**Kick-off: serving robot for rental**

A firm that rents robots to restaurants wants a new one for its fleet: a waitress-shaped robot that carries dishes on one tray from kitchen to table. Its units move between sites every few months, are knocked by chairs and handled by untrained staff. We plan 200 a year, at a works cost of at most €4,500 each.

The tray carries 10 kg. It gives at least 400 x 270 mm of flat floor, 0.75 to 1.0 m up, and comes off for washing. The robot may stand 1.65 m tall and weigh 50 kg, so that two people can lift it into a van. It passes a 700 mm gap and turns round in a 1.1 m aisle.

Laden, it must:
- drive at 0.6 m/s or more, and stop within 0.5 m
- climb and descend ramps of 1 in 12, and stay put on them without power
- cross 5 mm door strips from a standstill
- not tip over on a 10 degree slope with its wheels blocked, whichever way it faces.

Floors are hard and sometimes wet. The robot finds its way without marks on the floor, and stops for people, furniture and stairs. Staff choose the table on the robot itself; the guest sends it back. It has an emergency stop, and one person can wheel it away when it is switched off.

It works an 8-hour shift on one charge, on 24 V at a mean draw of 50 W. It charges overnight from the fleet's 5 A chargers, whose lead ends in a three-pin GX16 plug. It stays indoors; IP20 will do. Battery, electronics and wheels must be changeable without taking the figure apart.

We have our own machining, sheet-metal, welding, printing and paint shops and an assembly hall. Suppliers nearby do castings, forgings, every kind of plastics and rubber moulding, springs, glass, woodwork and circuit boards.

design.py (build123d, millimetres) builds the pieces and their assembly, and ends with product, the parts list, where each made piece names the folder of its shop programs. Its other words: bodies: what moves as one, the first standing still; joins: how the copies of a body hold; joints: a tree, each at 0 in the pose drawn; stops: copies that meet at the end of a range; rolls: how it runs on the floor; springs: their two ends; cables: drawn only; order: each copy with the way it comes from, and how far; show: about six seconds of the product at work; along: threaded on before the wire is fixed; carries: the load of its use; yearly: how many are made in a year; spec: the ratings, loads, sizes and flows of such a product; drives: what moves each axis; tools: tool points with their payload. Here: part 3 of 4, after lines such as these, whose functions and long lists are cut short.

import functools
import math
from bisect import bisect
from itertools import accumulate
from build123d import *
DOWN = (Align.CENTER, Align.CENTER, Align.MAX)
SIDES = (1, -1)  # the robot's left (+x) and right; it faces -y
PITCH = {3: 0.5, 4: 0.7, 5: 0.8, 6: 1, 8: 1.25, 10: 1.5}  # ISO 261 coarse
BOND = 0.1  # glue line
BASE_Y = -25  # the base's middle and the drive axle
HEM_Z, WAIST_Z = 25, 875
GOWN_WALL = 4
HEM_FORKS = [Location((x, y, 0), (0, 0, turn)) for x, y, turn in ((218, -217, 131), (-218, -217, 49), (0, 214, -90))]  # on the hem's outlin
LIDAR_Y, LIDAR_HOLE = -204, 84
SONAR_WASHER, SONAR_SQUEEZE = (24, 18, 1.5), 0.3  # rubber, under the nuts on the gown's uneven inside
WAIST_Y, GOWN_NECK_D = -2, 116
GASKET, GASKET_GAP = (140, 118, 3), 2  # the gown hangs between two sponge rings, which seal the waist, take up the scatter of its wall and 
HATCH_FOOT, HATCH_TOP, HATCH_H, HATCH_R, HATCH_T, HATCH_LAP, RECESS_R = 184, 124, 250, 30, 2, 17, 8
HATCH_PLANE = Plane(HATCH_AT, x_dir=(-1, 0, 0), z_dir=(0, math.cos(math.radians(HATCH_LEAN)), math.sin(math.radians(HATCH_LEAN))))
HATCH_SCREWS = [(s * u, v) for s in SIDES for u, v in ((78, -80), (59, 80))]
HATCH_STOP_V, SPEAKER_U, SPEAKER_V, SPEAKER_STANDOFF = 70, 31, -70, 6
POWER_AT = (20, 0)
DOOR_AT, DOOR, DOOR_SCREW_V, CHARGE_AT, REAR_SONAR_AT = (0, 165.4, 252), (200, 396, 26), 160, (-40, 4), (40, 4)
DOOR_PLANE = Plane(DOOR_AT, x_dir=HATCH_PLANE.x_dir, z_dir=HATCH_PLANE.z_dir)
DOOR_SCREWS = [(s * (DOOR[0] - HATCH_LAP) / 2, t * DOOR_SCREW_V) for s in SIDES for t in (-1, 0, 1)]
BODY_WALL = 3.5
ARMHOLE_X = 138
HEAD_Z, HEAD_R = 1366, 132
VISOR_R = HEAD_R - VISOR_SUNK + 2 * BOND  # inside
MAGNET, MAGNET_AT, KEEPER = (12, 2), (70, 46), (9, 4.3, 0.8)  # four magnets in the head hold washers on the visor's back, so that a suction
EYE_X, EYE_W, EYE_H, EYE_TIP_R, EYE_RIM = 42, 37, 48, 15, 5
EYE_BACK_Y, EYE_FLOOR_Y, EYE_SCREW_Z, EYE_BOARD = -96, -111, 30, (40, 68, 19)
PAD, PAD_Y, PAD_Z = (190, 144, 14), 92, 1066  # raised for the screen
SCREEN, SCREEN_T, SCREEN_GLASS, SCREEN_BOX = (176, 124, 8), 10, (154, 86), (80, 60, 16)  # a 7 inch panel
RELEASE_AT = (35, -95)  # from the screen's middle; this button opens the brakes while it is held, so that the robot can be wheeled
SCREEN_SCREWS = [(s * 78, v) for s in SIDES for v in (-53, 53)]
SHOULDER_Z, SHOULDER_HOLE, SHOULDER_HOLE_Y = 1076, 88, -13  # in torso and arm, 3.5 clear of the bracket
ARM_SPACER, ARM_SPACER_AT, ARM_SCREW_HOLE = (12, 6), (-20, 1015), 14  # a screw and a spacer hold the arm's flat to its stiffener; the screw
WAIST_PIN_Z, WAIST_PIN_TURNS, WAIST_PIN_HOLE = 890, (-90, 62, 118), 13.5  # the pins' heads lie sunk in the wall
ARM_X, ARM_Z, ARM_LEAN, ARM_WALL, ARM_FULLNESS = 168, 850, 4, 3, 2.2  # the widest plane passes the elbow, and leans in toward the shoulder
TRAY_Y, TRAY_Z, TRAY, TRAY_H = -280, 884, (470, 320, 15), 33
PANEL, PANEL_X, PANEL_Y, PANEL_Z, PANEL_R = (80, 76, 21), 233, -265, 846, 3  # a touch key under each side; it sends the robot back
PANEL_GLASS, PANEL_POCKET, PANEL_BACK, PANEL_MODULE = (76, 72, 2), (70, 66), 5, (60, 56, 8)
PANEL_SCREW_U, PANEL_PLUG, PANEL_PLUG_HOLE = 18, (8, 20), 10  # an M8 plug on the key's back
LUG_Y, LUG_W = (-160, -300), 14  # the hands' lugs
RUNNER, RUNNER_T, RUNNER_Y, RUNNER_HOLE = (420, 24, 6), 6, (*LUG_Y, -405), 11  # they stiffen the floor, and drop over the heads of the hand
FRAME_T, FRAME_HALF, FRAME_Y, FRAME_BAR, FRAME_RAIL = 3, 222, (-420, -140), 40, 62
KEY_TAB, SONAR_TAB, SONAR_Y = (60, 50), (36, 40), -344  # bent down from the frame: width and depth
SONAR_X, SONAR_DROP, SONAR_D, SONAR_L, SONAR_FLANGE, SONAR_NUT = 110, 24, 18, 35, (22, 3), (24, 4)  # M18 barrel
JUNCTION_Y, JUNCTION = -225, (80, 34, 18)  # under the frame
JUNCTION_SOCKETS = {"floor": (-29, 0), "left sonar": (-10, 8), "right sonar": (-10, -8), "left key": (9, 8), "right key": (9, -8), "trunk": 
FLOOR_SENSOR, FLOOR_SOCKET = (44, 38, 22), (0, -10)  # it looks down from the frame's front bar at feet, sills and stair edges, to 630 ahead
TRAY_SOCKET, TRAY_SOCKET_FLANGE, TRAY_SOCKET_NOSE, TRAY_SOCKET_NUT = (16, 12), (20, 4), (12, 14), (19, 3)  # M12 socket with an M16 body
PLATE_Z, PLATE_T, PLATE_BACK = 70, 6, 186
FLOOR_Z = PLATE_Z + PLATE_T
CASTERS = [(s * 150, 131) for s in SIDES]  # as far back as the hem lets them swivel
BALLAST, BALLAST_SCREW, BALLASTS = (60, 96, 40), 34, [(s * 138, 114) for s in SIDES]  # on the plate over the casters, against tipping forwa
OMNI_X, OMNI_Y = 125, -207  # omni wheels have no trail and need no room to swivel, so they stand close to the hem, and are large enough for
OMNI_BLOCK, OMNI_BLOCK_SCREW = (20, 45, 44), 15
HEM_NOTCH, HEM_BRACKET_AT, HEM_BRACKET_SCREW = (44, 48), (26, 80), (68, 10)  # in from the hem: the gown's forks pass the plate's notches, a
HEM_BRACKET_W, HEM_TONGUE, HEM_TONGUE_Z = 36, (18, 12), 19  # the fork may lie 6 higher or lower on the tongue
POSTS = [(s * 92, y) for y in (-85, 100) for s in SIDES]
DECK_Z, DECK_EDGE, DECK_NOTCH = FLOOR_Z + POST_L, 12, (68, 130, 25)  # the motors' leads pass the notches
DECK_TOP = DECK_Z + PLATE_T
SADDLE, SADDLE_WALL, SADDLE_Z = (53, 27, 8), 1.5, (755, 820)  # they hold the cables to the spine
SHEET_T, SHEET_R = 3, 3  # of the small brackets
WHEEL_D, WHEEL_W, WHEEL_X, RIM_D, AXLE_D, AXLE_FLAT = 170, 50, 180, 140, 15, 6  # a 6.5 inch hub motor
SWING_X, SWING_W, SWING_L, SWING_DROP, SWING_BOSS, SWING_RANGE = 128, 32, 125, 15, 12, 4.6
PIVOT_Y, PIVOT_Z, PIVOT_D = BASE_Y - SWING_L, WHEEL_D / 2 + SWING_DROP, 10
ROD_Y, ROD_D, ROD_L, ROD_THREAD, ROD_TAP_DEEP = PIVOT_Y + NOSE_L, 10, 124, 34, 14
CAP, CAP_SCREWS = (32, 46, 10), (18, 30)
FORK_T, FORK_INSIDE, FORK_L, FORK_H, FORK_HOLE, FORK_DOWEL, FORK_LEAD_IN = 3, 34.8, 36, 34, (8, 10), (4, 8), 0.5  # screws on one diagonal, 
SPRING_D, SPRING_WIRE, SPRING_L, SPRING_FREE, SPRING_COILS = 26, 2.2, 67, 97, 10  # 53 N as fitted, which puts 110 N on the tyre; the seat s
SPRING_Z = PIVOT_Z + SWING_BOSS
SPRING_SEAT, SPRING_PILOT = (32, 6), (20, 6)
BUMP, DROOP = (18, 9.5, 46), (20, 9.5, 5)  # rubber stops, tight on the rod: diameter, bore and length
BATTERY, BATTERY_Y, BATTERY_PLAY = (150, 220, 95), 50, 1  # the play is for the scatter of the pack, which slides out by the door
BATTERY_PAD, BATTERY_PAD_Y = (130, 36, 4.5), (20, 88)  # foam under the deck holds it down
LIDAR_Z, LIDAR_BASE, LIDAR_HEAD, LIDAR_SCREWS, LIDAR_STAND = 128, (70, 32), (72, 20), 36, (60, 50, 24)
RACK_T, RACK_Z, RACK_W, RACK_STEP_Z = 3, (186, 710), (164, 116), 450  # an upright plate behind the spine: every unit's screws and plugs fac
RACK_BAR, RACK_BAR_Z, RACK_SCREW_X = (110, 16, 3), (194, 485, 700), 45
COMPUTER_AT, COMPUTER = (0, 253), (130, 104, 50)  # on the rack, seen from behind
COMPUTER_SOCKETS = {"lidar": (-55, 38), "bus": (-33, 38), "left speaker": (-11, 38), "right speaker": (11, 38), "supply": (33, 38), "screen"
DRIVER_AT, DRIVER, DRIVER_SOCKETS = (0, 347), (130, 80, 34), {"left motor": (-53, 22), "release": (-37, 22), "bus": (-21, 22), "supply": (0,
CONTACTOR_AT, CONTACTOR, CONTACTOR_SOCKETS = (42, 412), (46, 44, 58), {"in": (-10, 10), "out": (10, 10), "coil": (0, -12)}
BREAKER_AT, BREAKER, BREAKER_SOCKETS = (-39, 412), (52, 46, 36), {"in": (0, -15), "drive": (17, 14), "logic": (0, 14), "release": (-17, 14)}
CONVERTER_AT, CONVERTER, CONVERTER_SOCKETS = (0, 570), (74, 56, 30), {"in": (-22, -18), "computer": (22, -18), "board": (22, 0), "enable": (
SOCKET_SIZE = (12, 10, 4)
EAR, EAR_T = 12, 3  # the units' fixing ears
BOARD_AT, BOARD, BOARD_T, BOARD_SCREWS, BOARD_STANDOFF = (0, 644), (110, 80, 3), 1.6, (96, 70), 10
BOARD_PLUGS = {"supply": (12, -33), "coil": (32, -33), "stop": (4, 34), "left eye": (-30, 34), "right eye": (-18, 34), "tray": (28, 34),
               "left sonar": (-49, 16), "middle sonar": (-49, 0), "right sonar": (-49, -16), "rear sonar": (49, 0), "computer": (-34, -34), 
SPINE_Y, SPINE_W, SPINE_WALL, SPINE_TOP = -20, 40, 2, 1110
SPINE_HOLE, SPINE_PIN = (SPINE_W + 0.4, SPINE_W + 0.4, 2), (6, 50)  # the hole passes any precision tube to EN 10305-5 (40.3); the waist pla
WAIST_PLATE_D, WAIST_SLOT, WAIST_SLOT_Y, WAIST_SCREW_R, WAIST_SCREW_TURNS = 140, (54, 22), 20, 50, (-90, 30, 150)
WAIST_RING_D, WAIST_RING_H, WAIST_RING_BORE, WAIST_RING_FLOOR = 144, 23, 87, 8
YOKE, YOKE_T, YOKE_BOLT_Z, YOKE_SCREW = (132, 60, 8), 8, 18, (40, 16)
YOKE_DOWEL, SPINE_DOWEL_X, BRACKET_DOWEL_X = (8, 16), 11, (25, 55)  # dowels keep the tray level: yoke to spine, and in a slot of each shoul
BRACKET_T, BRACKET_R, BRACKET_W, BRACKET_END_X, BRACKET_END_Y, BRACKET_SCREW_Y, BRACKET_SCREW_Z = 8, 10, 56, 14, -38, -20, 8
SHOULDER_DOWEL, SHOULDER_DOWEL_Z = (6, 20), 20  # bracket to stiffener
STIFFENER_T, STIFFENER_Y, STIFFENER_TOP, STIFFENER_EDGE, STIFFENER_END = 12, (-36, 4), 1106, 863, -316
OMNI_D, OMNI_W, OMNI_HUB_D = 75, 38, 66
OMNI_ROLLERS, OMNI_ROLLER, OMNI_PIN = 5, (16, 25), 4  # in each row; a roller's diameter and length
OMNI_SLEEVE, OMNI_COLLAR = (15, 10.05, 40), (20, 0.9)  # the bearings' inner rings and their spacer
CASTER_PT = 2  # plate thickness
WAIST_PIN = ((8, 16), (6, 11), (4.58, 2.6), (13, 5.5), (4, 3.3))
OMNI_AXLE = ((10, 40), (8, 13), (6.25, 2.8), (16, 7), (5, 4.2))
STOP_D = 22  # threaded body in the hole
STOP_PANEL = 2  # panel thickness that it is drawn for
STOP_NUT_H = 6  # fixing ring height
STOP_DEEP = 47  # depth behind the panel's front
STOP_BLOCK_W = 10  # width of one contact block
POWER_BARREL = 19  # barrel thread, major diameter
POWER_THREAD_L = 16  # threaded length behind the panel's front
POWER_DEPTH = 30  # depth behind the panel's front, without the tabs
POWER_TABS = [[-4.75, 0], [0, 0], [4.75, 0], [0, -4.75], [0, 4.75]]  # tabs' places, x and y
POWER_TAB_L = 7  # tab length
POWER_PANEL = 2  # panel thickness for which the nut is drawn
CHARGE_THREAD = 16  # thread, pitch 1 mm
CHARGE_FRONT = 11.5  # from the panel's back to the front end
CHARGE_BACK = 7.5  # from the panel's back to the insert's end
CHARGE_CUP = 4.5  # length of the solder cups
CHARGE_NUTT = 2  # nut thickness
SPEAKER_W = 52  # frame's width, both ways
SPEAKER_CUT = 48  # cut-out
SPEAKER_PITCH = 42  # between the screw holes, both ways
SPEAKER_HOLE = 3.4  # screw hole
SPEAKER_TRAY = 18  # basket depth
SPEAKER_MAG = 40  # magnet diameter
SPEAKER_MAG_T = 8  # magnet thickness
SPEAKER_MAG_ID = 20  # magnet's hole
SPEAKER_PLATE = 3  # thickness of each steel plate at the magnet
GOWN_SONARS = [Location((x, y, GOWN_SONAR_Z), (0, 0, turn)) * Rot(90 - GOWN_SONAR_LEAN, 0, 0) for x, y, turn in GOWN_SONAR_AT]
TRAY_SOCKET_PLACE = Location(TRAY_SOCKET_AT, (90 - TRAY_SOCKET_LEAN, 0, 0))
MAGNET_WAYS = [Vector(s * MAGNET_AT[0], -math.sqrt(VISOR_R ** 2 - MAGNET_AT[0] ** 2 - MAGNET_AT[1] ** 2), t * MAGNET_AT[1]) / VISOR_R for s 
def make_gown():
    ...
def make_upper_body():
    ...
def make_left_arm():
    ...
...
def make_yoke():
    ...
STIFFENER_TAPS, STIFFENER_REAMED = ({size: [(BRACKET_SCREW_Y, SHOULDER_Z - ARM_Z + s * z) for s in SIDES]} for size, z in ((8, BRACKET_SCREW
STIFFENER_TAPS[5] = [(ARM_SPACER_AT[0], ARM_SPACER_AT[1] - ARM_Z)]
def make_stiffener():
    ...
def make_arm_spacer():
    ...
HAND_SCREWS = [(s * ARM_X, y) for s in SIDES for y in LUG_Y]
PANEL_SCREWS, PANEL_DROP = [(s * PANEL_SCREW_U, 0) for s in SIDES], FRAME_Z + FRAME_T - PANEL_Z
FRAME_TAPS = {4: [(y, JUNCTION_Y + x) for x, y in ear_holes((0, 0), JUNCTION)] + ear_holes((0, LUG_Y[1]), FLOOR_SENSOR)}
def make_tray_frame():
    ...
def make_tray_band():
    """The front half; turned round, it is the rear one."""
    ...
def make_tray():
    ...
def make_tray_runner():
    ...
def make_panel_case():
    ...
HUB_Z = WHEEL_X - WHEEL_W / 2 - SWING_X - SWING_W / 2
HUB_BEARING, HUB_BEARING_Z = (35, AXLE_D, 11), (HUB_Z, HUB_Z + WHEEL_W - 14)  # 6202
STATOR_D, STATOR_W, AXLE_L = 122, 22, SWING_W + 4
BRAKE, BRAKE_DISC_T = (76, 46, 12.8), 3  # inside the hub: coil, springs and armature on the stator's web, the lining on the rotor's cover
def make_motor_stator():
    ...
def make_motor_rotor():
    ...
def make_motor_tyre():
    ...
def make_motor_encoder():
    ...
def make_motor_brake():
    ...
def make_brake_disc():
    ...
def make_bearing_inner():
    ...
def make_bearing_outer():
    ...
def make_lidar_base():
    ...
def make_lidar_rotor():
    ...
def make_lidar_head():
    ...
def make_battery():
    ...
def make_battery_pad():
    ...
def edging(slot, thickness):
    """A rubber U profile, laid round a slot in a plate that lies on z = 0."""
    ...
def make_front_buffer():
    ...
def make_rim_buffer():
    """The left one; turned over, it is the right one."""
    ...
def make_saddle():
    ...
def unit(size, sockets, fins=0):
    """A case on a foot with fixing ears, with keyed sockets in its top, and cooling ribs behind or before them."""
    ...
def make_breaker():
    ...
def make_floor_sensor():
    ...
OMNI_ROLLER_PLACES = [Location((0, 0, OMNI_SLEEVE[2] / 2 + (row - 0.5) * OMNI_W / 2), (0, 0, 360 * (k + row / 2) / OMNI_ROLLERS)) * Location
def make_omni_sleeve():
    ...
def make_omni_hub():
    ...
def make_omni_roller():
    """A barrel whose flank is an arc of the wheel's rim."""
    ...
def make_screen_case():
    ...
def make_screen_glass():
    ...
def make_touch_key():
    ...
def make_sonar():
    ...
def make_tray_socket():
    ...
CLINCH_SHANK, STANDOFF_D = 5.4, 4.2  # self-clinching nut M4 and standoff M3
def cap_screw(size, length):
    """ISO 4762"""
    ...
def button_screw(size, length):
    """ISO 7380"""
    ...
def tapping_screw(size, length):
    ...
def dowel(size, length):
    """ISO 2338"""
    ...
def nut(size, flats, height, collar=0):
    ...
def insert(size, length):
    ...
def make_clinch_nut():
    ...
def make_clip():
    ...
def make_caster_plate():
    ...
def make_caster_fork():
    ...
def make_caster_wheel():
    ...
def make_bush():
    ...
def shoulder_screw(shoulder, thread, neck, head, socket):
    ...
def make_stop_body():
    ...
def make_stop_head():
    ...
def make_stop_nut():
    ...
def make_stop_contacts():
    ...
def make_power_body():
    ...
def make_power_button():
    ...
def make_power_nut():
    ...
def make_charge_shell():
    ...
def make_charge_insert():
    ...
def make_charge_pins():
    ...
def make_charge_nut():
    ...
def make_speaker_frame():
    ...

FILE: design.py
def make_speaker_magnet():
    with BuildPart() as magnet:
        with Locations((0, 0, -SPEAKER_TRAY - SPEAKER_PLATE)):
            Cylinder(SPEAKER_MAG / 2, SPEAKER_MAG_T, align=DOWN)
            Cylinder(SPEAKER_MAG_ID / 2, SPEAKER_MAG_T, align=DOWN, mode=Mode.SUBTRACT)
        chamfer(magnet.edges().filter_by(GeomType.CIRCLE), 0.5)
    return magnet.part


def make_speaker_cone():
    a, c, low, roll = SPEAKER_CUT / 2 - 1.5, SPEAKER_MAG_ID / 2 - 1.4, -SPEAKER_TRAY + 2.5, 0.08 * SPEAKER_W
    with BuildPart() as cone:
        with BuildSketch(Plane.XZ):  # edge, half-round roll, cone and dust cap: one curve drawn twice, 0.4 mm apart
            with BuildLine():
                for z in (0.8, 1.2):
                    Line((a + 1.5, z), (a - 0.5, z))
                    ThreePointArc((a - 0.5, z), (a - 0.5 - roll / 2, z + 0.35 * roll), (a - 0.5 - roll, z))
                    Line((a - 0.5 - roll, z), (c, low + z))
                    ThreePointArc((c, low + z), (c / 2, low + z + 0.26 * c), (0, low + z + 0.35 * c))
                Line((a + 1.5, 0.8), (a + 1.5, 1.2))
                Line((0, low + 0.35 * c + 0.8), (0, low + 0.35 * c + 1.2))
            make_face()
        revolve(axis=Axis.Z)
        with BuildSketch(Plane.XY.offset(0.8)):  # the card ring that holds the edge down
            Circle(SPEAKER_W / 2 - 0.5)
            Circle(a + 0.5, mode=Mode.SUBTRACT)
            with GridLocations(SPEAKER_PITCH, SPEAKER_PITCH, 2, 2):
                Circle(SPEAKER_HOLE, mode=Mode.SUBTRACT)
        extrude(amount=1.2)
    return cone.part


def make_speaker_terminals():
    inner = SPEAKER_MAG / 2 - 0.9
    long = min(SPEAKER_CUT / 2 - 0.8, SPEAKER_MAG / 2 + 8) - inner  # so that the tags pass the cut-out
    with BuildPart() as terminals:
        with Locations((0, -inner, -SPEAKER_TRAY)):
            Box(10, 2.8, 1, align=(Align.CENTER, Align.MAX, Align.MAX))  # fibre board under the bowl's floor
        with Locations((-3, -inner, -SPEAKER_TRAY - 1), (3, -inner, -SPEAKER_TRAY - 1)):
            Box(2.4, long, 0.5, align=(Align.CENTER, Align.MAX, Align.MAX))
    return terminals.part


# ======== Places ========

ABOVE, BELOW, FRONT, BACK = (0, 0, 1), (0, 0, -1), (0, -1, 0), (0, 1, 0)
AXLE_Z, AXLE_X, CAP_Z = WHEEL_D / 2, SWING_X + SWING_W / 2, WHEEL_D / 2 - AXLE_FLAT - CAP[2]
SEAT_Z, SONAR_Z, SONAR_GRIP = SPRING_Z + SPRING_L, FRAME_Z + FRAME_T - SONAR_DROP, GOWN_WALL + SONAR_WASHER[2] - SONAR_SQUEEZE
SPINE_BACK_Y = SPINE_Y + SPINE_W / 2
WASHER_T = 1.6
NAMED_SIDES = list(zip(SIDES, ("left", "right")))
HEAD = [Location((0, 0, HEAD_Z), (0, turn, 0)) for turn in (0, 180)]  # for the left eye and the right
HATCH = HATCH_PLANE.location
HATCH_FACE = HATCH * Pos(0, 0, HATCH_T)
SPEAKERS = [HATCH_FACE * Pos(s * SPEAKER_U, SPEAKER_V, -SPEAKER_STANDOFF - 0.8) for s in SIDES]
SPEAKER_SCREWS = [at for s in SIDES for at in grid((s * SPEAKER_U, SPEAKER_V), (SPEAKER_PITCH, SPEAKER_PITCH))]
WAIST_PIN_WAYS = [Vector(1, 0, 0).rotate(Axis.Z, turn) for turn in WAIST_PIN_TURNS]


def facing(origin, way, x_dir=None):
    """The place of a piece whose z axis points this way."""
    return Plane(origin, x_dir=x_dir, z_dir=way).location


def upright(places, z):
    return [Pos(x, y, z) for x, y in places]


def hanging(places, z):
    return [Location((x, y, z), (180, 0, 0)) for x, y in places]


def hub(side, z=0):
    return facing((side * (AXLE_X + z), BASE_Y, AXLE_Z), (side, 0, 0), BELOW)


CASTER_PLACES = [Location((x, y, PLATE_Z), (0, 0, -90)) for x, y in CASTERS]
OMNIS = [facing((s * (OMNI_X - OMNI_SLEEVE[2] / 2), OMNI_Y, OMNI_D / 2), (s, 0, 0), BELOW) for s in SIDES]
KEEPER_R = VISOR_R - 1.5 * BOND - KEEPER[2]  # where washer and magnet meet
DOOR_PLACE = DOOR_PLANE.location
REAR_SONAR = DOOR_PLACE * Pos(*REAR_SONAR_AT, HATCH_T)
SOCKET, LIDS = DOOR_PLACE * Pos(*CHARGE_AT), ((HATCH, HATCH_SCREWS), (DOOR_PLACE, DOOR_SCREWS))
PANELS = [facing((s * PANEL_X, PANEL_Y, PANEL_Z), (s, 0, 0), (0, s, 0)) for s in SIDES]
SCREEN_PLACE, YOKE_PLACE, RACK = (facing(at, BACK, (-1, 0, 0)) for at in ((0, PAD_Y, PAD_Z), (0, SPINE_BACK_Y, SHOULDER_Z), (0, SPINE_BACK_Y + PLATE_T, 0)))
TRAY_SONARS = [facing((s * SONAR_X, SONAR_Y, SONAR_Z), FRONT, (1, 0, 0)) for s in SIDES]
JUNCTION_PLACE, FLOOR_PLACE = facing((0, JUNCTION_Y, FRAME_Z), BELOW, BACK), facing((0, LUG_Y[1], FRAME_Z), BELOW, (1, 0, 0))
POWER, RELEASE = HATCH_FACE * Pos(*POWER_AT), SCREEN_PLACE * Pos(-RELEASE_AT[0], RELEASE_AT[1])
BUTTONS = {"Power": POWER, "Release": RELEASE}

if __name__ == "__main__":
    assembly = Compound(children=[
        Pos(0, 0, PLATE_Z) * make_chassis_plate(),  # Chassis plate-1
        *[place * make_caster_plate() for place in CASTER_PLACES],  # Caster plate
        *[place * make_caster_fork() for place in CASTER_PLACES],  # Caster fork
        *[place * make_caster_wheel() for place in CASTER_PLACES],  # Caster wheel
        *[place * button_screw(6, 8) for place in hanging(CASTER_SCREWS, PLATE_Z - CASTER_PT)],  # Caster screw
        *[place * make_ballast() for place in upright(BALLASTS, FLOOR_Z)],  # Ballast
        *[place * cap_screw(6, 45) for place in upright(BALLAST_SCREWS, FLOOR_Z + BALLAST[2])],  # Ballast screw
        *[Location((s * OMNI_BLOCK_X, OMNI_Y, PLATE_Z - OMNI_BLOCK[2]), (0, 0, 90 - s * 90)) * make_wheel_block() for s in SIDES],  # Wheel block
        *[place * cap_screw(6, 50) for place in hanging(OMNI_SCREWS, PLATE_Z - OMNI_BLOCK[2])],  # Block screw
        *[place * shoulder_screw(*OMNI_AXLE) for place in OMNIS],  # Omni axle
        *[place * make_omni_sleeve() for place in OMNIS],  # Omni sleeve
        *[place * make_omni_hub() for place in OMNIS],  # Omni hub
        *[wheel * place * make_omni_roller() for wheel in OMNIS for place in OMNI_ROLLER_PLACES],  # Omni roller
        *[fork * facing((HEM_BRACKET_AT[0], 0, HEM_TONGUE_Z), (1, 0, 0), ABOVE) * make_hem_bracket() for fork in HEM_FORKS],  # Hem bracket
        *[place * button_screw(6, 8) for place in hanging(HEM_SCREWS, PLATE_Z - SHEET_T)],  # Hem screw
        Pos(0, 0, PLATE_Z + PLATE_T / 2) * make_front_buffer(),  # Front buffer-1
        *[Location((0, 0, PLATE_Z + PLATE_T / 2), (0, turn, 0)) * make_rim_buffer() for turn in (0, 180)],  # Rim buffer

        *[place * make_pivot_fork() for place in FORKS],  # Pivot fork
        *[fork * place * dowel(*FORK_DOWEL) for fork in FORKS for place in hanging(FORK_DOWELS, FORK_T)],  # Fork dowel
        *[fork * place * cap_screw(6, 8) for fork in FORKS for place in upright(FORK_SCREWS, FORK_T)],  # Fork screw
        *[facing((s * SWING_X, PIVOT_Y, PIVOT_Z), (-1, 0, 0), FRONT) * make_swing_arm() for s in SIDES],  # Swing arm
        *[facing((s * SWING_X + t * SWING_W / 2, PIVOT_Y, PIVOT_Z), (t, 0, 0)) * make_bush() for s in SIDES for t in SIDES],  # Pivot bush
        *[facing((s * (SWING_X + FORK_X + FORK_T / 2), PIVOT_Y, PIVOT_Z), (-s, 0, 0)) * make_pivot_pin() for s in SIDES],  # Pivot pin
        *[facing((s * (SWING_X + FORK_X + FORK_T / 2 - PIN_GRIP), PIVOT_Y, PIVOT_Z), (-s, 0, 0), BELOW) * make_clip() for s in SIDES],  # Pivot clip
        *[hub(s) * make_motor_stator() for s in SIDES],  # Motor stator
        *[hub(s) * make_motor_rotor() for s in SIDES],  # Motor rotor
        *[hub(s) * make_motor_tyre() for s in SIDES],  # Tyre
        *[hub(s, HUB_Z + 4 + STATOR_W) * make_motor_encoder() for s in SIDES],  # Motor encoder
        *[hub(s, HUB_Z + 20 - BRAKE[2]) * make_motor_brake() for s in SIDES],  # Motor brake
        *[hub(s, HUB_Z + 4) * make_brake_disc() for s in SIDES],  # Brake disc
        *[hub(s, z) * make_bearing_inner() for s in SIDES for z in HUB_BEARING_Z],  # Hub bearing inner
        *[hub(s, z) * make_bearing_outer() for s in SIDES for z in HUB_BEARING_Z],  # Hub bearing outer
        *[Pos(s * SWING_X, BASE_Y, CAP_Z) * make_axle_cap() for s in SIDES],  # Axle cap

        *[place * cap_screw(6, 25) for s in SIDES for place in hanging(grid((s * SWING_X, BASE_Y), CAP_SCREWS), CAP_Z)],  # Cap screw
        *[place * make_guide_rod() for place in upright(RODS, FLOOR_Z)],  # Guide rod
        *[place * cap_screw(6, 16) for place in hanging(RODS, PLATE_Z)],  # Rod screw
        *[place * sleeve(*DROOP) for place in upright(RODS, FLOOR_Z)],  # Droop buffer
        *[place * sleeve(*BUMP) for place in upright(RODS, SEAT_Z - SPRING_PILOT[1] - BUMP[2])],  # Bump buffer
        *[place * make_spring() for place in upright(RODS, SPRING_Z)],  # Spring
        *[place * make_spring_seat() for place in upright(RODS, SEAT_Z)],  # Spring seat
        *[place * nut(10, 16, 5) for place in upright(RODS, SEAT_Z + SPRING_SEAT[1])],  # Seat nut

        Pos(0, BATTERY_Y, FLOOR_Z) * make_battery(),  # Battery-1
        *[Pos(0, y, DECK_Z - BATTERY_PAD[2]) * make_battery_pad() for y in BATTERY_PAD_Y],  # Battery pad
        *[place * make_battery_stop() for place in BATTERY_STOPS],  # Battery stop
        Pos(0, LIDAR_Y, STAND_Z) * make_lidar_stand(),  # Lidar stand-1
        Pos(0, LIDAR_Y, LIDAR_Z) * make_lidar_base(),  # Lidar base-1
        Pos(0, LIDAR_Y, LIDAR_Z + LIDAR_BASE[1] + 1) * make_lidar_rotor(),  # Lidar rotor-1
        Pos(0, LIDAR_Y, LIDAR_Z) * make_lidar_head(),  # Lidar head-1
        *[place * cap_screw(3, 8) for place in hanging(grid((0, LIDAR_Y), (LIDAR_SCREWS, LIDAR_SCREWS)), LIDAR_Z - SHEET_T)],  # Lidar screw
        *[place * cap_screw(5, 10) for place in upright(STOP_SCREWS, FLOOR_Z + SHEET_T) + hanging(STAND_SCREWS, STAND_Z)],  # Bracket screw

        *[place * make_post() for place in upright(POSTS, FLOOR_Z)],  # Post
        *[place * cap_screw(8, 20) for place in hanging(POSTS, PLATE_Z) + upright(POSTS, DECK_TOP)],  # Post screw
        Pos(0, 0, DECK_Z) * make_deck(),  # Deck-1
        Pos(0, SPINE_Y, DECK_Z) * make_spine(),  # Spine-1
        *[RACK * Pos(0, z, -PLATE_T) * make_rack_bar() for z in RACK_BAR_Z],  # Rack bar
        facing((-SPINE_PIN[1] / 2, SPINE_Y, SPINE_PIN_Z), (1, 0, 0)) * dowel(*SPINE_PIN),  # Spine pin-1
        Pos(0, WAIST_Y, WAIST_PLATE_Z) * make_waist_plate(),  # Waist plate-1
        *[facing((0, SPINE_BACK_Y, SHOULDER_Z + s * YOKE_BOLT_Z), FRONT) * make_spine_sleeve() for s in SIDES],  # Spine sleeve
        Pos(0, WAIST_SLOT_Y, WAIST_PLATE_Z) * edging(WAIST_SLOT, PLATE_T),  # Waist edging-1
        *[Pos(0, SPINE_BACK_Y + SADDLE[1] / 2, z) * make_saddle() for z in SADDLE_Z],  # Cable saddle

        RACK * make_rack(),  # Rack-1
        *[RACK * place * cap_screw(5, 10) for place in upright(RACK_SCREWS, RACK_T)],  # Rack screw
        *[RACK * place * make_clinch_nut() for place in hanging(UNIT_SCREWS, 0)],  # Clinch nut
        RACK * Pos(*COMPUTER_AT, RACK_T) * unit(COMPUTER, COMPUTER_SOCKETS, -14),  # Computer-1
        RACK * Pos(*DRIVER_AT, RACK_T) * unit(DRIVER, DRIVER_SOCKETS, -14),  # Motor driver-1
        RACK * Pos(*CONTACTOR_AT, RACK_T) * unit(CONTACTOR, CONTACTOR_SOCKETS),  # Contactor-1
        RACK * Pos(*BREAKER_AT, RACK_T) * make_breaker(),  # Breaker-1
        RACK * Pos(*CONVERTER_AT, RACK_T) * unit(CONVERTER, CONVERTER_SOCKETS),  # Converter-1
        *[RACK * place * cap_screw(4, 8) for place in upright(UNIT_SCREWS, RACK_T + EAR_T)],  # Unit screw
        *[RACK * place * sleeve(STANDOFF_D, 3, BOARD_STANDOFF) for place in upright(grid(BOARD_AT, BOARD_SCREWS), 0)],  # Board standoff
        RACK * Pos(*BOARD_AT, BOARD_STANDOFF) * make_control_board(),  # Control board-1
        *[RACK * place * cap_screw(3, 8) for place in upright(grid(BOARD_AT, BOARD_SCREWS), BOARD_STANDOFF + BOARD_T)],  # Board screw

        Pos() * make_gown(),  # Gown-1
        *[Pos(0, WAIST_Y, WAIST_Z + z) * sleeve(*GASKET) for z in (WAIST_SEAT, GASKET_GAP - GASKET[2])],  # Waist gasket
        *[place * make_sonar() for place in (*GOWN_SONARS, *TRAY_SONARS, REAR_SONAR)],  # Sonar
        *[place * Pos(0, 0, -SONAR_GRIP) * sleeve(*SONAR_WASHER) for place in GOWN_SONARS],  # Sonar washer
        *[place * Pos(0, 0, -grip - SONAR_NUT[1]) * nut(SONAR_D, *SONAR_NUT) for places, grip in ((GOWN_SONARS, SONAR_GRIP), (TRAY_SONARS, FRAME_T), ([REAR_SONAR], HATCH_T)) for place in places],  # Sonar nut
        TRAY_SOCKET_PLACE * make_tray_socket(),  # Tray socket-1
        TRAY_SOCKET_PLACE * Pos(0, 0, -GOWN_WALL - TRAY_SOCKET_NUT[1]) * nut(TRAY_SOCKET[0], *TRAY_SOCKET_NUT),  # Socket nut-1
        Pos(0, WAIST_Y, WAIST_Z) * make_waist_ring(),  # Waist ring-1
        *[Pos(0, WAIST_Y) * place * cap_screw(6, 20) for place in upright(WAIST_SCREWS, WAIST_Z + WAIST_RING_FLOOR)],  # Waist screw
        YOKE_PLACE * make_yoke(),  # Yoke-1
        *[YOKE_PLACE * Pos(x, y, -YOKE_T * (abs(x) == SPINE_DOWEL_X)) * dowel(*YOKE_DOWEL) for x, y in YOKE_REAMED[YOKE_DOWEL[0]]],  # Yoke dowel
        *[facing((0, SPINE_BACK_Y + YOKE_T, SHOULDER_Z + s * YOKE_BOLT_Z), BACK) * cap_screw(8, 60) for s in SIDES],  # Yoke bolt
        *[facing((0, SPINE_BACK_Y - SPINE_W, SHOULDER_Z + s * YOKE_BOLT_Z), FRONT) * nut(8, 13, 6.8, 9.2) for s in SIDES],  # Yoke nut

        Pos() * make_upper_body(),  # Upper body-1
        *[facing(Vector(0, WAIST_Y, WAIST_PIN_Z) + way * WAIST_RING_D / 2, way) * shoulder_screw(*WAIST_PIN) for way in WAIST_PIN_WAYS],  # Waist pin
        Pos() * make_left_arm(),  # Left arm-1
        Pos() * make_right_arm(),  # Right arm-1
        *[facing((s * ARM_X - STIFFENER_T / 2, 0, ARM_Z), (1, 0, 0), BACK) * make_stiffener() for s in SIDES],  # Arm stiffener
        *[facing((s * BRACKET_X, *ARM_SPACER_AT), (-s, 0, 0)) * make_arm_spacer() for s in SIDES],  # Arm spacer
        *[facing((s * ARMHOLE_X, *ARM_SPACER_AT), (-s, 0, 0)) * button_screw(5, 35) for s in SIDES],  # Arm screw
        Pos() * make_left_bed(),  # Left resin bed-1
        Pos() * make_right_bed(),  # Right resin bed-1
        *[facing((s * BRACKET_X, BRACKET_Y, SHOULDER_Z), FRONT, (s, 0, 0)) * make_shoulder_bracket() for s in SIDES],  # Shoulder bracket
        *[facing((s * (BRACKET_X - BRACKET_T), y, ARM_Z + z), (-s, 0, 0)) * cap_screw(8, 20) for s in SIDES for y, z in STIFFENER_TAPS[8]],  # Shoulder screw
        *[facing((s * (BRACKET_X - BRACKET_T), y, ARM_Z + z), (s, 0, 0)) * dowel(*SHOULDER_DOWEL) for s in SIDES for y, z in STIFFENER_REAMED[SHOULDER_DOWEL[0]]],  # Shoulder dowel
        *[YOKE_PLACE * place * sleeve(16, 8.4, WASHER_T) for place in upright(YOKE_TAPS[8], YOKE_T + BRACKET_T)],  # Yoke washer
        *[YOKE_PLACE * place * cap_screw(8, 20) for place in upright(YOKE_TAPS[8], YOKE_T + BRACKET_T + WASHER_T)],  # Yoke screw
        SCREEN_PLACE * make_screen_case(),  # Screen-1
        SCREEN_PLACE * make_screen_glass(),  # Screen glass-1
        *[SCREEN_PLACE * place * insert(3, 3) for place in upright(SCREEN_SCREWS, 0)],  # Screen insert
        *[SCREEN_PLACE * place * cap_screw(3, 10) for place in upright(SCREEN_SCREWS, SCREEN_T - 3)],  # Screen screw
        Pos(0, 0, HEAD_Z) * make_visor(),  # Visor-1
        *[facing(Vector(0, 0, HEAD_Z) + way * KEEPER_R, way) * sleeve(*KEEPER) for way in MAGNET_WAYS],  # Visor washer
        *[facing(Vector(0, 0, HEAD_Z) + way * KEEPER_R, -way) * make_magnet() for way in MAGNET_WAYS],  # Visor magnet
        *[place * make_eye_ring() for place in HEAD],  # Eye ring
        *[place * make_eye_mask() for place in HEAD],  # Eye mask
        *[facing((s * EYE_X, EYE_BACK_Y + BOARD_T, HEAD_Z), FRONT, (1, 0, 0)) * make_eye_board() for s in SIDES],  # Eye board
        *[facing((s * EYE_X, EYE_BACK_Y + BOARD_T, HEAD_Z + t * EYE_SCREW_Z), BACK) * tapping_screw(2.2, 6.5) for s in SIDES for t in SIDES],  # Eye screw

        Pos(0, 0, FRAME_Z) * make_tray_frame(),  # Tray frame-1
        *[place * cap_screw(5, 16) for place in upright(HAND_SCREWS, FRAME_Z + FRAME_T)],  # Hand screw
        JUNCTION_PLACE * unit(JUNCTION, JUNCTION_SOCKETS),  # Junction box-1
        FLOOR_PLACE * make_floor_sensor(),  # Floor sensor-1
        *[place * cap_screw(4, 8) for place in hanging(FRAME_TAPS[4], FRAME_Z - EAR_T)],  # Junction screw
        *[place * make_panel_case() for place in PANELS],  # Panel case
        *[place * Pos(0, 0, PANEL[2] - PANEL_GLASS[2]) * make_touch_key() for place in PANELS],  # Touch key
        *[panel * place * button_screw(4, 8) for panel in PANELS for place in hanging(PANEL_SCREWS, -FRAME_T)],  # Panel screw
        Pos(0, TRAY_Y, TRAY_Z) * make_tray(),  # Tray-1
        *[Location((0, TRAY_Y, TRAY_Z), (0, 0, turn)) * make_tray_band() for turn in (0, 180)],  # Tray band
        *[Pos(0, y, TRAY_Z - RUNNER_T) * make_tray_runner() for y in RUNNER_Y],  # Tray runner

        HATCH * make_hatch(),  # Hatch-1
        DOOR_PLACE * make_door(),  # Battery door-1
        *[lid * place * insert(4, 4) for lid, screws in LIDS for place in upright(screws, 0)],  # Hatch insert
        *[lid * place * button_screw(4, 6) for lid, screws in LIDS for place in upright(screws, HATCH_T)],  # Hatch screw
        SOCKET * make_charge_shell(),  # Charge socket-1
        SOCKET * make_charge_insert(),  # Charge insert-1
        SOCKET * make_charge_pins(),  # Charge pins-1
        SOCKET * make_charge_nut(),  # Charge nut-1
        HATCH_FACE * Pos(0, HATCH_STOP_V) * make_stop_body(),  # Stop button-1
        HATCH_FACE * Pos(0, HATCH_STOP_V) * make_stop_head(),  # Stop head-1
        HATCH_FACE * Pos(0, HATCH_STOP_V) * make_stop_nut(),  # Stop nut-1
        HATCH_FACE * Pos(0, HATCH_STOP_V) * make_stop_contacts(),  # Stop contacts-1
        POWER * make_power_body(),  # Power switch-1
        POWER * make_power_button(),  # Power button-1
        POWER * make_power_nut(),  # Power nut-1
        RELEASE * make_power_body(),  # Release switch-1
        RELEASE * make_power_button(),  # Release button-1
        RELEASE * Pos(0, 0, POWER_PANEL - BODY_WALL) * make_power_nut(),  # Release nut-1
        *[HATCH_FACE * place * sleeve(STANDOFF_D, 3, SPEAKER_STANDOFF) for place in hanging(SPEAKER_SCREWS, 0)],  # Speaker standoff
        *[place * make_speaker_frame() for place in SPEAKERS],  # Speaker frame
        *[place * make_speaker_magnet() for place in SPEAKERS],  # Speaker magnet
        *[place * make_speaker_cone() for place in SPEAKERS],  # Speaker cone
        *[place * make_speaker_terminals() for place in SPEAKERS],  # Speaker terminals
        *[HATCH_FACE * place * cap_screw(3, 5) for place in hanging(SPEAKER_SCREWS, -SPEAKER_STANDOFF - 0.8)],  # Speaker screw
    ])


# ======== Pieces ========

AL, AL_SHEET, STEEL, STEEL_SHEET, BAR = "aluminium 6061-T6", "aluminium 5052-H32", "mild steel S235", "steel DC01", "free-cutting steel 11SMnPb30"
WHITE, BLACK, ZINC_STEEL = "#f4f4f2 paint", "black paint", "zinc steel"
MADE = {"Gown": ("PA6", WHITE), "Upper body": ("PA6", WHITE), "Left arm": ("PA6", WHITE), "Right arm": ("PA6", WHITE), "Hatch": (AL_SHEET, WHITE), "Battery door": (AL_SHEET, WHITE),
        "Visor": ("acrylic", "#0c0c0e plastic"), "Eye ring": ("resin", "opal white plastic"), "Eye mask": ("resin", "black plastic"), "Eye board": ("FR4", "white plastic"), "Control board": ("FR4", "green plastic"),
        "Tray": ("ABS", "#1c1c1e plastic"), "Tray runner": ("ABS", "#1c1c1e plastic"), "Tray band": ("stainless steel 304", "stainless steel"), "Tray frame": (AL_SHEET, BLACK), "Panel case": (AL, "aluminium"),
        "Arm stiffener": (AL, "aluminium"), "Arm spacer": (AL, "aluminium"), "Shoulder bracket": (STEEL, ZINC_STEEL), "Yoke": (STEEL, ZINC_STEEL), "Waist ring": (AL, "aluminium"),
        "Spine": (STEEL, BLACK), "Deck": (STEEL, BLACK), "Rack bar": (STEEL, BLACK), "Waist plate": (STEEL, BLACK), "Spine sleeve": (STEEL, BLACK),
        "Chassis plate": (STEEL, ZINC_STEEL), "Wheel block": (AL, "aluminium"), "Ballast": (STEEL, ZINC_STEEL), "Hem bracket": (STEEL_SHEET, ZINC_STEEL), "Post": (BAR, ZINC_STEEL), "Rack": (AL_SHEET, "aluminium"),
        "Battery stop": (STEEL_SHEET, ZINC_STEEL), "Lidar stand": (STEEL_SHEET, ZINC_STEEL),
        "Pivot fork": (STEEL, ZINC_STEEL), "Swing arm": (AL, "aluminium"), "Axle cap": (STEEL, ZINC_STEEL), "Pivot pin": ("stainless steel 303", "stainless steel"),
        "Guide rod": ("stainless steel 303", "stainless steel"), "Spring seat": (AL, "aluminium"), "Spring": ("spring steel", ZINC_STEEL)}
STANDARD = {"Caster screw": "ISO7380 M6x8", "Block screw": "ISO4762 M6x50", "Ballast screw": "ISO4762 M6x45", "Hem screw": "ISO7380 M6x8", "Fork screw": "ISO4762 M6x8", "Fork dowel": "ISO2338 4x8", "Pivot clip": "DIN6799 8", "Cap screw": "ISO4762 M6x25",
            "Rod screw": "ISO4762 M6x16", "Seat nut": "ISO4035 M10", "Lidar screw": "ISO4762 M3x8", "Bracket screw": "ISO4762 M5x10", "Post screw": "ISO4762 M8x20", "Spine pin": "ISO2338 6x50",
            "Rack screw": "ISO4762 M5x10", "Clinch nut": "CLINCH M4", "Unit screw": "ISO4762 M4x8", "Board standoff": "STANDOFF M3x10", "Board screw": "ISO4762 M3x8", "Waist screw": "ISO4762 M6x20",
            "Yoke bolt": "ISO4762 M8x60", "Yoke nut": "ISO7040 M8", "Yoke dowel": "ISO2338 8x16", "Yoke washer": "ISO7089 M8", "Yoke screw": "ISO4762 M8x20", "Shoulder screw": "ISO4762 M8x20",
            "Shoulder dowel": "ISO2338 6x20", "Screen insert": "INSERT M3x3", "Screen screw": "ISO4762 M3x10", "Eye screw": "TAPPING 2.2x6.5", "Hand screw": "ISO4762 M5x16", "Junction screw": "ISO4762 M4x8",
            "Arm screw": "ISO7380 M5x35", "Visor washer": "ISO7089 M4", "Visor magnet": "MAGNET 12x2",
            "Panel screw": "ISO7380 M4x8", "Hatch screw": "ISO7380 M4x6", "Speaker standoff": "STANDOFF M3x6", "Speaker screw": "ISO4762 M3x5"}
UNITS = {  # as sold: each part's material, finish and grams
    "hub servo motor 6.5 inch, brushless, 24 V 150 W, 6 N m, 16 N m peak, encoder 4096, spring-applied brake 2.5 N m 24 V 6 W, two bearings 6202-2RS, IP65": {
        "Motor stator": ("steel", "dark grey paint", 1450), "Motor rotor": ("aluminium", BLACK, 950), "Tyre": ("rubber", "black rubber", 400), "Motor encoder": ("FR4", "green plastic", 10),
        "Motor brake": ("steel", "steel", 260), "Brake disc": ("steel", "dark grey paint", 50), "Hub bearing inner": ("steel", "steel", 20), "Hub bearing outer": ("steel", "steel", 25)},
    "swivel castor, top plate 60 x 60, 50 x 20 rubber, 40 kg": {"Caster plate": ("steel", ZINC_STEEL, 86), "Caster fork": ("steel", ZINC_STEEL, 93), "Caster wheel": ("rubber", "grey rubber", 33)},
    "omni wheel 75 x 38, two rows of five rubber rollers, ball bearings, bore 10, 30 kg": {"Omni sleeve": ("steel", "steel", 40), "Omni hub": ("PA6-GF30", "black plastic", 100), "Omni roller": ("rubber", "grey rubber", 5)},
    "lidar 360 degrees, 25 m, 10 Hz, 5 V 2 W, with motor and encoder": {"Lidar base": ("PC", "black plastic", 120), "Lidar rotor": ("steel", "steel", 25), "Lidar head": ("PC", "black plastic", 45)},
    "battery pack LiFePO4 24 V 20 Ah, with BMS on CAN, thermistor, fuse and charge port": {"Battery": ("ABS", "#20407a plastic", 4500)},
    "servo driver for two hub motors, 24 V, 15 A each, 30 A peak, two brake outputs, 24 V brake release input, CAN": {"Motor driver": ("aluminium", BLACK, 450)},
    "fanless computer 12 V 15 W, with Wi-Fi, CAN, USB, HDMI and audio amplifier": {"Computer": ("aluminium", "dark grey paint", 800)},
    "DC contactor 50 A, coil 12 V 3 W": {"Contactor": ("PA6", "black plastic", 180)},
    "DC converter 24 V to 12 V 6 A, fused, with enable input": {"Converter": ("aluminium", "aluminium", 220)},
    "circuit breaker 32 V DC, two ways of 25 A and 5 A, surface mount": {"Breaker": ("PA6", "black plastic", 90)},
    "touch screen 7 inch, 12 V 4 W": {"Screen": ("ABS", "black plastic", 260), "Screen glass": ("glass", "#14203a plastic", 50)},
    "capacitive touch key 76 x 72, lit, 12 V 0.3 W, NPN output, M8 plug": {"Touch key": ("glass", "#0c0c0e plastic", 45)},
    "ultrasonic sensor M18 x 1, flange 22, 12 V, 1.5 m, NPN output, M8 plug, IP67": {"Sonar": ("PBT", "black plastic", 20)},
    "time-of-flight depth sensor, 90 x 70 degrees, 2 m, 12 V 1.5 W, CAN, M8 plug, IP65": {"Floor sensor": ("PC", "black plastic", 45)},
    "sensor junction box, five M8 ports and an M12 trunk port, IP67": {"Junction box": ("PBT", "black plastic", 55)},
    "M12 panel socket, 7 of 8 poles wired, M16 x 1.5, with seal, nut and lead, IP67": {"Tray socket": ("brass", "nickel", 18), "Socket nut": ("brass", "nickel", 3)},
    "rubber washer 24 x 18 x 1.5": {"Sonar washer": ("rubber", "black rubber", 0.4)},
    "thin nut M18 x 1, 24 across flats": {"Sonar nut": ("PA6", "black plastic", 1)},
    "emergency stop button 22 mm, 40 mm head, twist release, 2 NC": {
        "Stop button": ("PA6", "yellow plastic", 14), "Stop head": ("PA6", "red plastic", 14), "Stop nut": ("PA6", "black plastic", 4), "Stop contacts": ("PA6", "dark grey plastic", 28)},
    "panel push button 19 mm, latching, flush, 5 A, lit 12 V": {
        "Power switch": ("stainless steel", "stainless steel", 21.6), "Power button": ("stainless steel", "stainless steel", 3.6), "Power nut": ("brass", "nickel", 4.2)},
    "panel push button 19 mm, momentary, flush, 5 A, lit 24 V": {
        "Release switch": ("stainless steel", "stainless steel", 21.6), "Release button": ("stainless steel", "stainless steel", 3.6), "Release nut": ("brass", "nickel", 4.2)},
    "full-range loudspeaker 52 x 52 x 32, 8 ohm, 5 W": {
        "Speaker frame": ("steel", ZINC_STEEL, 67), "Speaker magnet": ("ferrite", "dark grey plastic", 37), "Speaker cone": ("card", "black plastic", 1.4), "Speaker terminals": ("brass", "tin", 0.4)},
    "GX aviation connector, 16 mm panel socket, 3 pins, 125 V, 7 A": {
        "Charge socket": ("zinc", "nickel", 9.6), "Charge insert": ("bakelite", "black plastic", 1.2), "Charge pins": ("brass", "silver", 1.4), "Charge nut": ("zinc", "nickel", 1.4)},
    "heat-set insert M4 x 4, brass, 7 across the knurl, for a hole of 6.5": {"Hatch insert": ("brass", "brass", 0.8)},
    "flanged plain bush 10 x 12 x 10, flange 18, plastic": {"Pivot bush": ("acetal (POM)", "dark grey plastic", 0.7)},
    "shoulder screw 8 x 16, M6, ISO 7379, 12.9": {"Waist pin": ("steel", "blackened steel", 14)},
    "shoulder screw 10 x 40, M8, ISO 7379, 12.9": {"Omni axle": ("steel", "blackened steel", 39)},
    "rubber edge trim, U profile for a 6 mm panel, 390 long": {"Rim buffer": ("rubber", "black rubber", 19)},
    "rubber edge trim, U profile for a 6 mm panel, 385 long": {"Front buffer": ("rubber", "black rubber", 19)},
    "two-part polyurethane casting resin, white, filled with glass bubbles, 0.7 g/cm3": {"Left resin bed": ("resin", "#f4f4f2 plastic", 170), "Right resin bed": ("resin", "#f4f4f2 plastic", 170)},
    "self-adhesive sponge ring EPDM 140 x 118 x 3": {"Waist gasket": ("foam", "black rubber", 2)},
    "rubber edging, U profile for a 6 mm panel, 135 long": {"Waist edging": ("rubber", "black rubber", 3)},
    "self-adhesive cable saddle 50 x 24, nylon": {"Cable saddle": ("PA6", "white plastic", 2)},
    "self-adhesive foam strip 36 x 4.5, 130 long": {"Battery pad": ("foam", "black rubber", 2)},
    "rubber washer 20 x 9.5 x 5": {"Droop buffer": ("rubber", "black rubber", 1.5)},
    "hollow rubber spring 18 x 9.5 x 46": {"Bump buffer": ("rubber", "black rubber", 10)}}


def thread(male, size, pitch, z0, z1, at=(0, 0)):
    return {"male": male, "d": size, "pitch": pitch, "from": [*at, z0], "to": [*at, z1]}


THREADS = {"Guide rod": [thread(True, ROD_D, PITCH[ROD_D], ROD_L - ROD_THREAD, ROD_L)], "Spring seat": [thread(False, ROD_D, PITCH[ROD_D], -SPRING_PILOT[1], SPRING_SEAT[1])],
           "Lidar base": [thread(False, 3, PITCH[3], 0, 8, at) for at in grid((0, 0), (LIDAR_SCREWS, LIDAR_SCREWS))],
           "Hatch insert": [thread(False, 4, PITCH[4], 0, -4)],
           "Sonar": [thread(True, SONAR_D, 1, 0, -SONAR_L)], "Sonar nut": [thread(False, SONAR_D, 1, 0, SONAR_NUT[1])],
           "Tray socket": [thread(True, TRAY_SOCKET[0], 1.5, 0, -TRAY_SOCKET[1])], "Socket nut": [thread(False, TRAY_SOCKET[0], 1.5, 0, TRAY_SOCKET_NUT[1])],
           "Stop button": [thread(True, STOP_D, 1.5, -13, -0.5)], "Stop nut": [thread(False, STOP_D, 1.5, -STOP_PANEL - STOP_NUT_H, -STOP_PANEL)],
           **{f"{name} switch": [thread(True, POWER_BARREL, 1, 0, -POWER_THREAD_L)] for name in BUTTONS}, **{f"{name} nut": [thread(False, POWER_BARREL, 1, -POWER_PANEL, -POWER_PANEL - 3)] for name in BUTTONS},
           "Charge socket": [thread(True, CHARGE_THREAD, 1, 0, CHARGE_FRONT)], "Charge nut": [thread(False, CHARGE_THREAD, 1, HATCH_T, HATCH_T + CHARGE_NUTT)],
           **{name: [thread(True, size, PITCH[size], -neck, -length)] for name, (_, (size, length), (_, neck), _, _) in (("Waist pin", WAIST_PIN), ("Omni axle", OMNI_AXLE))}}
PIECES = {name: {"folder": name.lower().replace(" ", "_"), "material": material, "finish": finish} for name, (material, finish) in MADE.items()}
PIECES |= {name: {"bought": size} for name, size in STANDARD.items()}
PIECES |= {name: {"bought": sold, "material": material, "finish": finish, "grams": grams} for sold, parts in UNITS.items() for name, (material, finish, grams) in parts.items()}
for name, threads in THREADS.items():
    PIECES[name]["threads"] = threads
for name in ("Rim buffer", "Front buffer", "Waist edging", "Speaker cone"):
    PIECES[name]["flexible"] = True


# ======== Cables ========

def cable(d, *corners, finish="black rubber", ends_on="frame"):
    """A cable along straight runs, bent at 3.3 diameters round their corners."""
    corners = [Vector(c) for c in corners]
    ways = [(b - a).normalized() for a, b in zip(corners, corners[1:])]
    points = [(corners[0], ways[0])]
    for corner, before, after in zip(corners[1:], ways, ways[1:]):
        reach = 3.3 * d * math.tan(math.radians(before.get_angle(after)) / 2)
        points += [(corner - before * reach, before), (corner + after * reach, after)]
    points.append((corners[-1], ways[-1]))
    return {"d": d, "finish": finish, "through": [[ends_on if k == len(points) - 1 else "frame", [round(v, 2) for v in point], [round(v, 3) for v in way]] for k, (point, way) in enumerate(points)]}


def spot(place, *point):
    return tuple((place * Pos(*point)).position)


def on_rack(*corners):
    """Corners given across the rack, up it, and out from its back."""
    return [spot(RACK, *corner) for corner in corners]


def terminals(centre, out, sockets):
    return {name: (centre[0] + u, centre[1] + v, out) for name, (u, v) in sockets.items()}


def hop(start, end, out):
    """From one terminal on the rack to another, so far out from it."""
    return on_rack(start, (*start[:2], out), (*end[:2], out), end)


def riser(start, u, out):
    """From a terminal behind the door, up a lane to the hatch, where it runs nearer to the rack."""
    return on_rack(start, (*start[:2], FAR), (u, RACK_STEP_Z, FAR), (u, RACK_STEP_Z + 55, out))


def down_to(end, out):
    return on_rack((*end[:2], out), end)


def on_hatch(u, v, depth):
    return spot(HATCH_FACE, u, v, -depth)


def into_hatch(u, v, depth):
    """The last two corners of a cable that comes up to a terminal behind the hatch."""
    return [on_hatch(u, v, depth + 16), on_hatch(u, v, depth)]


def to_release(u, y, v):
    """From the top of a lane up the spine, and through the waist to a tab of the release button."""
    return [*on_rack((u, RACK_Z[1] - 30, NEAR - 10)), (19, y, SADDLE_Z[0] - 20), (19, y, 915), spot(RELEASE, 0, v, -BUTTON_TABS - 14), spot(RELEASE, 0, v, -BUTTON_TABS)]


def from_battery(x):
    """Its plugs lie on top, just inside the door."""
    return [(x, BATTERY_PLUG_Y, BATTERY_TOP), (x, BATTERY_PLUG_Y, BATTERY_TOP + 40)]


PLUG = terminals(BOARD_AT, BOARD_STANDOFF + BOARD_T, BOARD_PLUGS)

AT_DRIVER, AT_COMPUTER, AT_CONTACTOR, AT_CONVERTER, AT_BREAKER = (terminals(centre, RACK_T + size[2] - SOCKET_SIZE[2], sockets) for centre, size, sockets in (
    (DRIVER_AT, DRIVER, DRIVER_SOCKETS), (COMPUTER_AT, COMPUTER, COMPUTER_SOCKETS), (CONTACTOR_AT, CONTACTOR, CONTACTOR_SOCKETS), (CONVERTER_AT, CONVERTER, CONVERTER_SOCKETS), (BREAKER_AT, BREAKER, BREAKER_SOCKETS)))
AT_JUNCTION = {name: spot(JUNCTION_PLACE, *place, JUNCTION[2] - SOCKET_SIZE[2]) for name, place in JUNCTION_SOCKETS.items()}
FLAT, NEAR, FAR, HEAVY, CROSSING = 26, 47, 72, 96, 8  # lanes, out from the rack
BATTERY_TOP, BATTERY_PLUG_Y = FLOOR_Z + BATTERY[2], BATTERY_Y + BATTERY[1] / 2 - 22
CHARGE_CUPS, CHARGE_BEND = (spot(SOCKET, 0, 0, -CHARGE_BACK - CHARGE_CUP - run) for run in (0, 15))
MOTOR_LEAD_X, RACK_SIDE = 86, RACK_W[0] / 2 + 16
WRIST, KEY_PLUG_X, TRAY_LEAD_Z = (-215, FRAME_Z - 2.5), PANEL_X + PANEL[2] - PANEL_GLASS[2] - PANEL_MODULE[2] - PANEL_PLUG[1], 846  # the keys' leads pass between wrist and frame
AT_FLOOR, BUTTON_TABS = spot(FLOOR_PLACE, *FLOOR_SOCKET, FLOOR_SENSOR[2] - SOCKET_SIZE[2]), POWER_DEPTH + POWER_TAB_L
RED = "red rubber"
SPEAKER_TAG = (SPEAKER_V - SPEAKER_MAG / 2 - 2, SPEAKER_STANDOFF + SPEAKER_TRAY + 2.3)

CABLES = [
    # supply
    cable(4, CHARGE_CUPS, CHARGE_BEND, (*CHARGE_BEND[:2], BATTERY_TOP), finish=RED),
    cable(7, *from_battery(15), *on_rack((AT_BREAKER["in"][0], 300, HEAVY)), *down_to(AT_BREAKER["in"], HEAVY), finish=RED),
    cable(7, *hop(AT_BREAKER["drive"], AT_CONTACTOR["in"], HEAVY), finish=RED),
    cable(7, *hop(AT_CONTACTOR["out"], AT_DRIVER["supply"], HEAVY), finish=RED),
    cable(5, *riser(AT_BREAKER["logic"], -41, NEAR + CROSSING), *down_to(AT_CONVERTER["in"], NEAR + CROSSING), finish=RED),
    cable(4, *riser(AT_COMPUTER["supply"], 22, NEAR), *down_to(AT_CONVERTER["computer"], NEAR), finish=RED),
    cable(4, *hop(AT_CONVERTER["board"], PLUG["supply"], NEAR), finish=RED),
    cable(3, *on_rack(AT_CONVERTER["enable"], (*AT_CONVERTER["enable"][:2], NEAR)), *into_hatch(*POWER_AT, BUTTON_TABS)),
    # brake release
    cable(3, *riser(AT_BREAKER["release"], -56, NEAR), *to_release(-56, WAIST_SLOT_Y + 3, POWER_TABS[3][1]), finish=RED),
    cable(3, *on_rack(AT_DRIVER["release"], (*AT_DRIVER["release"][:2], FAR - CROSSING), (-76, RACK_STEP_Z, FAR - CROSSING), (-76, RACK_STEP_Z + 55, NEAR)), *to_release(-76, WAIST_SLOT_Y - 4, POWER_TABS[4][1]), finish=RED),
    # drives and stop circuit
    *[cable(6, *on_rack(AT_DRIVER[f"{side} motor"], (*AT_DRIVER[f"{side} motor"][:2], 56), (-s * RACK_SIDE, AT_DRIVER[f"{side} motor"][1], 56)), (s * MOTOR_LEAD_X, BASE_Y, DECK_TOP + 30), (s * MOTOR_LEAD_X, BASE_Y, AXLE_Z),
            (s * (AXLE_X - AXLE_L), BASE_Y, AXLE_Z), ends_on=f"{side} swing") for s, side in NAMED_SIDES],
    cable(3, *riser(AT_CONTACTOR["coil"], 42, NEAR), *down_to(PLUG["coil"], NEAR)),
    cable(4, *on_rack(PLUG["stop"], (*PLUG["stop"][:2], FLAT)), *into_hatch(STOP_BLOCK_W / 2, HATCH_STOP_V, STOP_DEEP), finish="yellow rubber"),
    # CAN
    cable(4, *riser(AT_DRIVER["bus"], -14, NEAR), *down_to(PLUG["driver"], NEAR)),
    cable(4, *riser(AT_COMPUTER["bus"], -34, NEAR), *down_to(PLUG["computer"], NEAR)),
    cable(4, *from_battery(-5), *on_rack((7, 300, FAR), (7, RACK_STEP_Z, FAR), (7, RACK_STEP_Z + 55, NEAR)), *down_to(PLUG["battery"], NEAR)),
    # computer
    cable(4, *on_rack(AT_COMPUTER["lidar"], (*AT_COMPUTER["lidar"][:2], FAR - 6), (-RACK_SIDE - 8, AT_COMPUTER["lidar"][1], FAR - 6)), (RACK_SIDE + 8, BASE_Y, DECK_TOP + 30), (0, LIDAR_Y + 80, DECK_TOP + 30),
          (0, LIDAR_Y + 80, LIDAR_Z + 8), (0, LIDAR_Y + LIDAR_BASE[0] / 2, LIDAR_Z + 8)),
    cable(6, *riser(AT_COMPUTER["screen"], 64, NEAR), *on_rack((64, RACK_Z[1] - 30, NEAR - 10)), (-16, WAIST_SLOT_Y - 1, SADDLE_Z[0] - 20), (-16, WAIST_SLOT_Y - 1, 915), (0, 45, 1000), (0, 45, PAD_Z), (0, PAD_Y - SCREEN_BOX[2], PAD_Z)),
    *[cable(3, *on_rack(AT_COMPUTER[f"{side} speaker"], (*AT_COMPUTER[f"{side} speaker"][:2], FAR + CROSSING), (-s * 15, RACK_STEP_Z, FAR + CROSSING)), *into_hatch(-s * SPEAKER_U, *SPEAKER_TAG)) for s, side in NAMED_SIDES],
    # through waist and neck to the eyes
    *[cable(3, *on_rack(PLUG[f"{side} eye"], (*PLUG[f"{side} eye"][:2], FLAT)), (s * 4 + 8, WAIST_SLOT_Y, SADDLE_Z[0] - 20), (s * 4 + 8, WAIST_SLOT_Y, 950), (s * 8, 30, 1000), (s * 8, 30, 1130), (s * 4, 0, 1200), (s * 4, 0, HEAD_Z - 40),
            (s * EYE_X, EYE_BACK_Y + 40, HEAD_Z), (s * EYE_X, EYE_BACK_Y + BOARD_T, HEAD_Z)) for s, side in NAMED_SIDES],
    # to the gown's front
    *[cable(3, *on_rack(PLUG[name], (*PLUG[name][:2], FLAT), (-RACK_SIDE + 18, PLUG[name][1], FLAT)), (RACK_SIDE - 18, SPINE_Y, PLUG[name][1] - 20), spot(place, 0, 0, -SONAR_L - 25), spot(place, 0, 0, -SONAR_L))
      for name, place in zip(("left sonar", "middle sonar", "right sonar"), GOWN_SONARS)],
    cable(4, *on_rack(PLUG["tray"], (*PLUG["tray"][:2], FLAT), (RACK_SIDE - 22, PLUG["tray"][1], FLAT)), (22 - RACK_SIDE, 2 * SPINE_Y, RACK_Z[1]), spot(TRAY_SOCKET_PLACE, 0, 0, -TRAY_SOCKET[1] - 20), spot(TRAY_SOCKET_PLACE, 0, 0, -TRAY_SOCKET[1])),
    # to the door
    cable(3, spot(REAR_SONAR, 0, 0, -SONAR_L), spot(REAR_SONAR, 0, 0, -SONAR_L - 14), *on_rack((72, RACK_STEP_Z, FAR + CROSSING), (72, RACK_STEP_Z + 55, NEAR + CROSSING)), *down_to(PLUG["rear sonar"], NEAR + CROSSING)),
    # under the tray: moulded cords, with a plug at each end
    cable(5, AT_JUNCTION["trunk"], (*AT_JUNCTION["trunk"][:2], TRAY_LEAD_Z - 6), spot(TRAY_SOCKET_PLACE, 0, 0, TRAY_SOCKET_NOSE[1] + 30), spot(TRAY_SOCKET_PLACE, 0, 0, TRAY_SOCKET_NOSE[1])),
    cable(3, AT_JUNCTION["floor"], (*AT_JUNCTION["floor"][:2], TRAY_LEAD_Z), (*AT_FLOOR[:2], TRAY_LEAD_Z), AT_FLOOR),
    *[cable(3, AT_JUNCTION[f"{side} sonar"], (*AT_JUNCTION[f"{side} sonar"][:2], TRAY_LEAD_Z), spot(place, 0, 0, -SONAR_L - 20), spot(place, 0, 0, -SONAR_L)) for (_, side), place in zip(NAMED_SIDES, TRAY_SONARS)],
    *[cable(3, AT_JUNCTION[f"{side} key"], (*AT_JUNCTION[f"{side} key"][:2], TRAY_LEAD_Z), (s * (ARM_X - 45), *WRIST), (s * (KEY_PLUG_X - 13), *WRIST), (s * (KEY_PLUG_X - 13), PANEL_Y, PANEL_Z), (s * KEY_PLUG_X, PANEL_Y, PANEL_Z))
      for s, side in NAMED_SIDES]]


# ======== Order of assembly ========

def copies(name, last, first=1):
    return [f"{name}-{k}" for k in range(first, last + 1)]


def put(names, way=None, travel=30, *then):
    """One step: these copies come this way; then: further moves on their way out."""
    step = {"put": [names] if isinstance(names, str) else names}
    if then:
        return step | {"path": [[round(v * travel, 2) for v in way], *map(list, then)]}
    return step | ({"from": [round(v, 4) for v in way], "travel": travel} if way else {})


def group(name, steps, *how):
    return [{"group": name, "steps": steps}, put(f"@{name}", *how)]


def motor(k):
    return [f"{name}-{k}" for name in ("Motor stator", "Motor rotor", "Tyre", "Motor encoder", "Motor brake", "Brake disc")] + copies("Hub bearing inner", 2 * k, 2 * k - 1) + copies("Hub bearing outer", 2 * k, 2 * k - 1)


def drive_steps(k, s):
    steps = [put(f"Swing arm-{k}"), put(f"Pivot bush-{2 * k - 1}", (1, 0, 0), 15), put(f"Pivot bush-{2 * k}", (-1, 0, 0), 15), put(motor(k), (s, 0, 0), 45),
             put(f"Axle cap-{k}", BELOW), put(copies("Cap screw", 4 * k, 4 * k - 3), BELOW)]
    return [*group(f"drive {k}", steps, ABOVE, 220), put(f"Pivot pin-{k}", (s, 0, 0), 110), put(f"Pivot clip-{k}", ABOVE)]


def rollers(k):
    return copies("Omni roller", 2 * OMNI_ROLLERS * k, 2 * OMNI_ROLLERS * (k - 1) + 1)
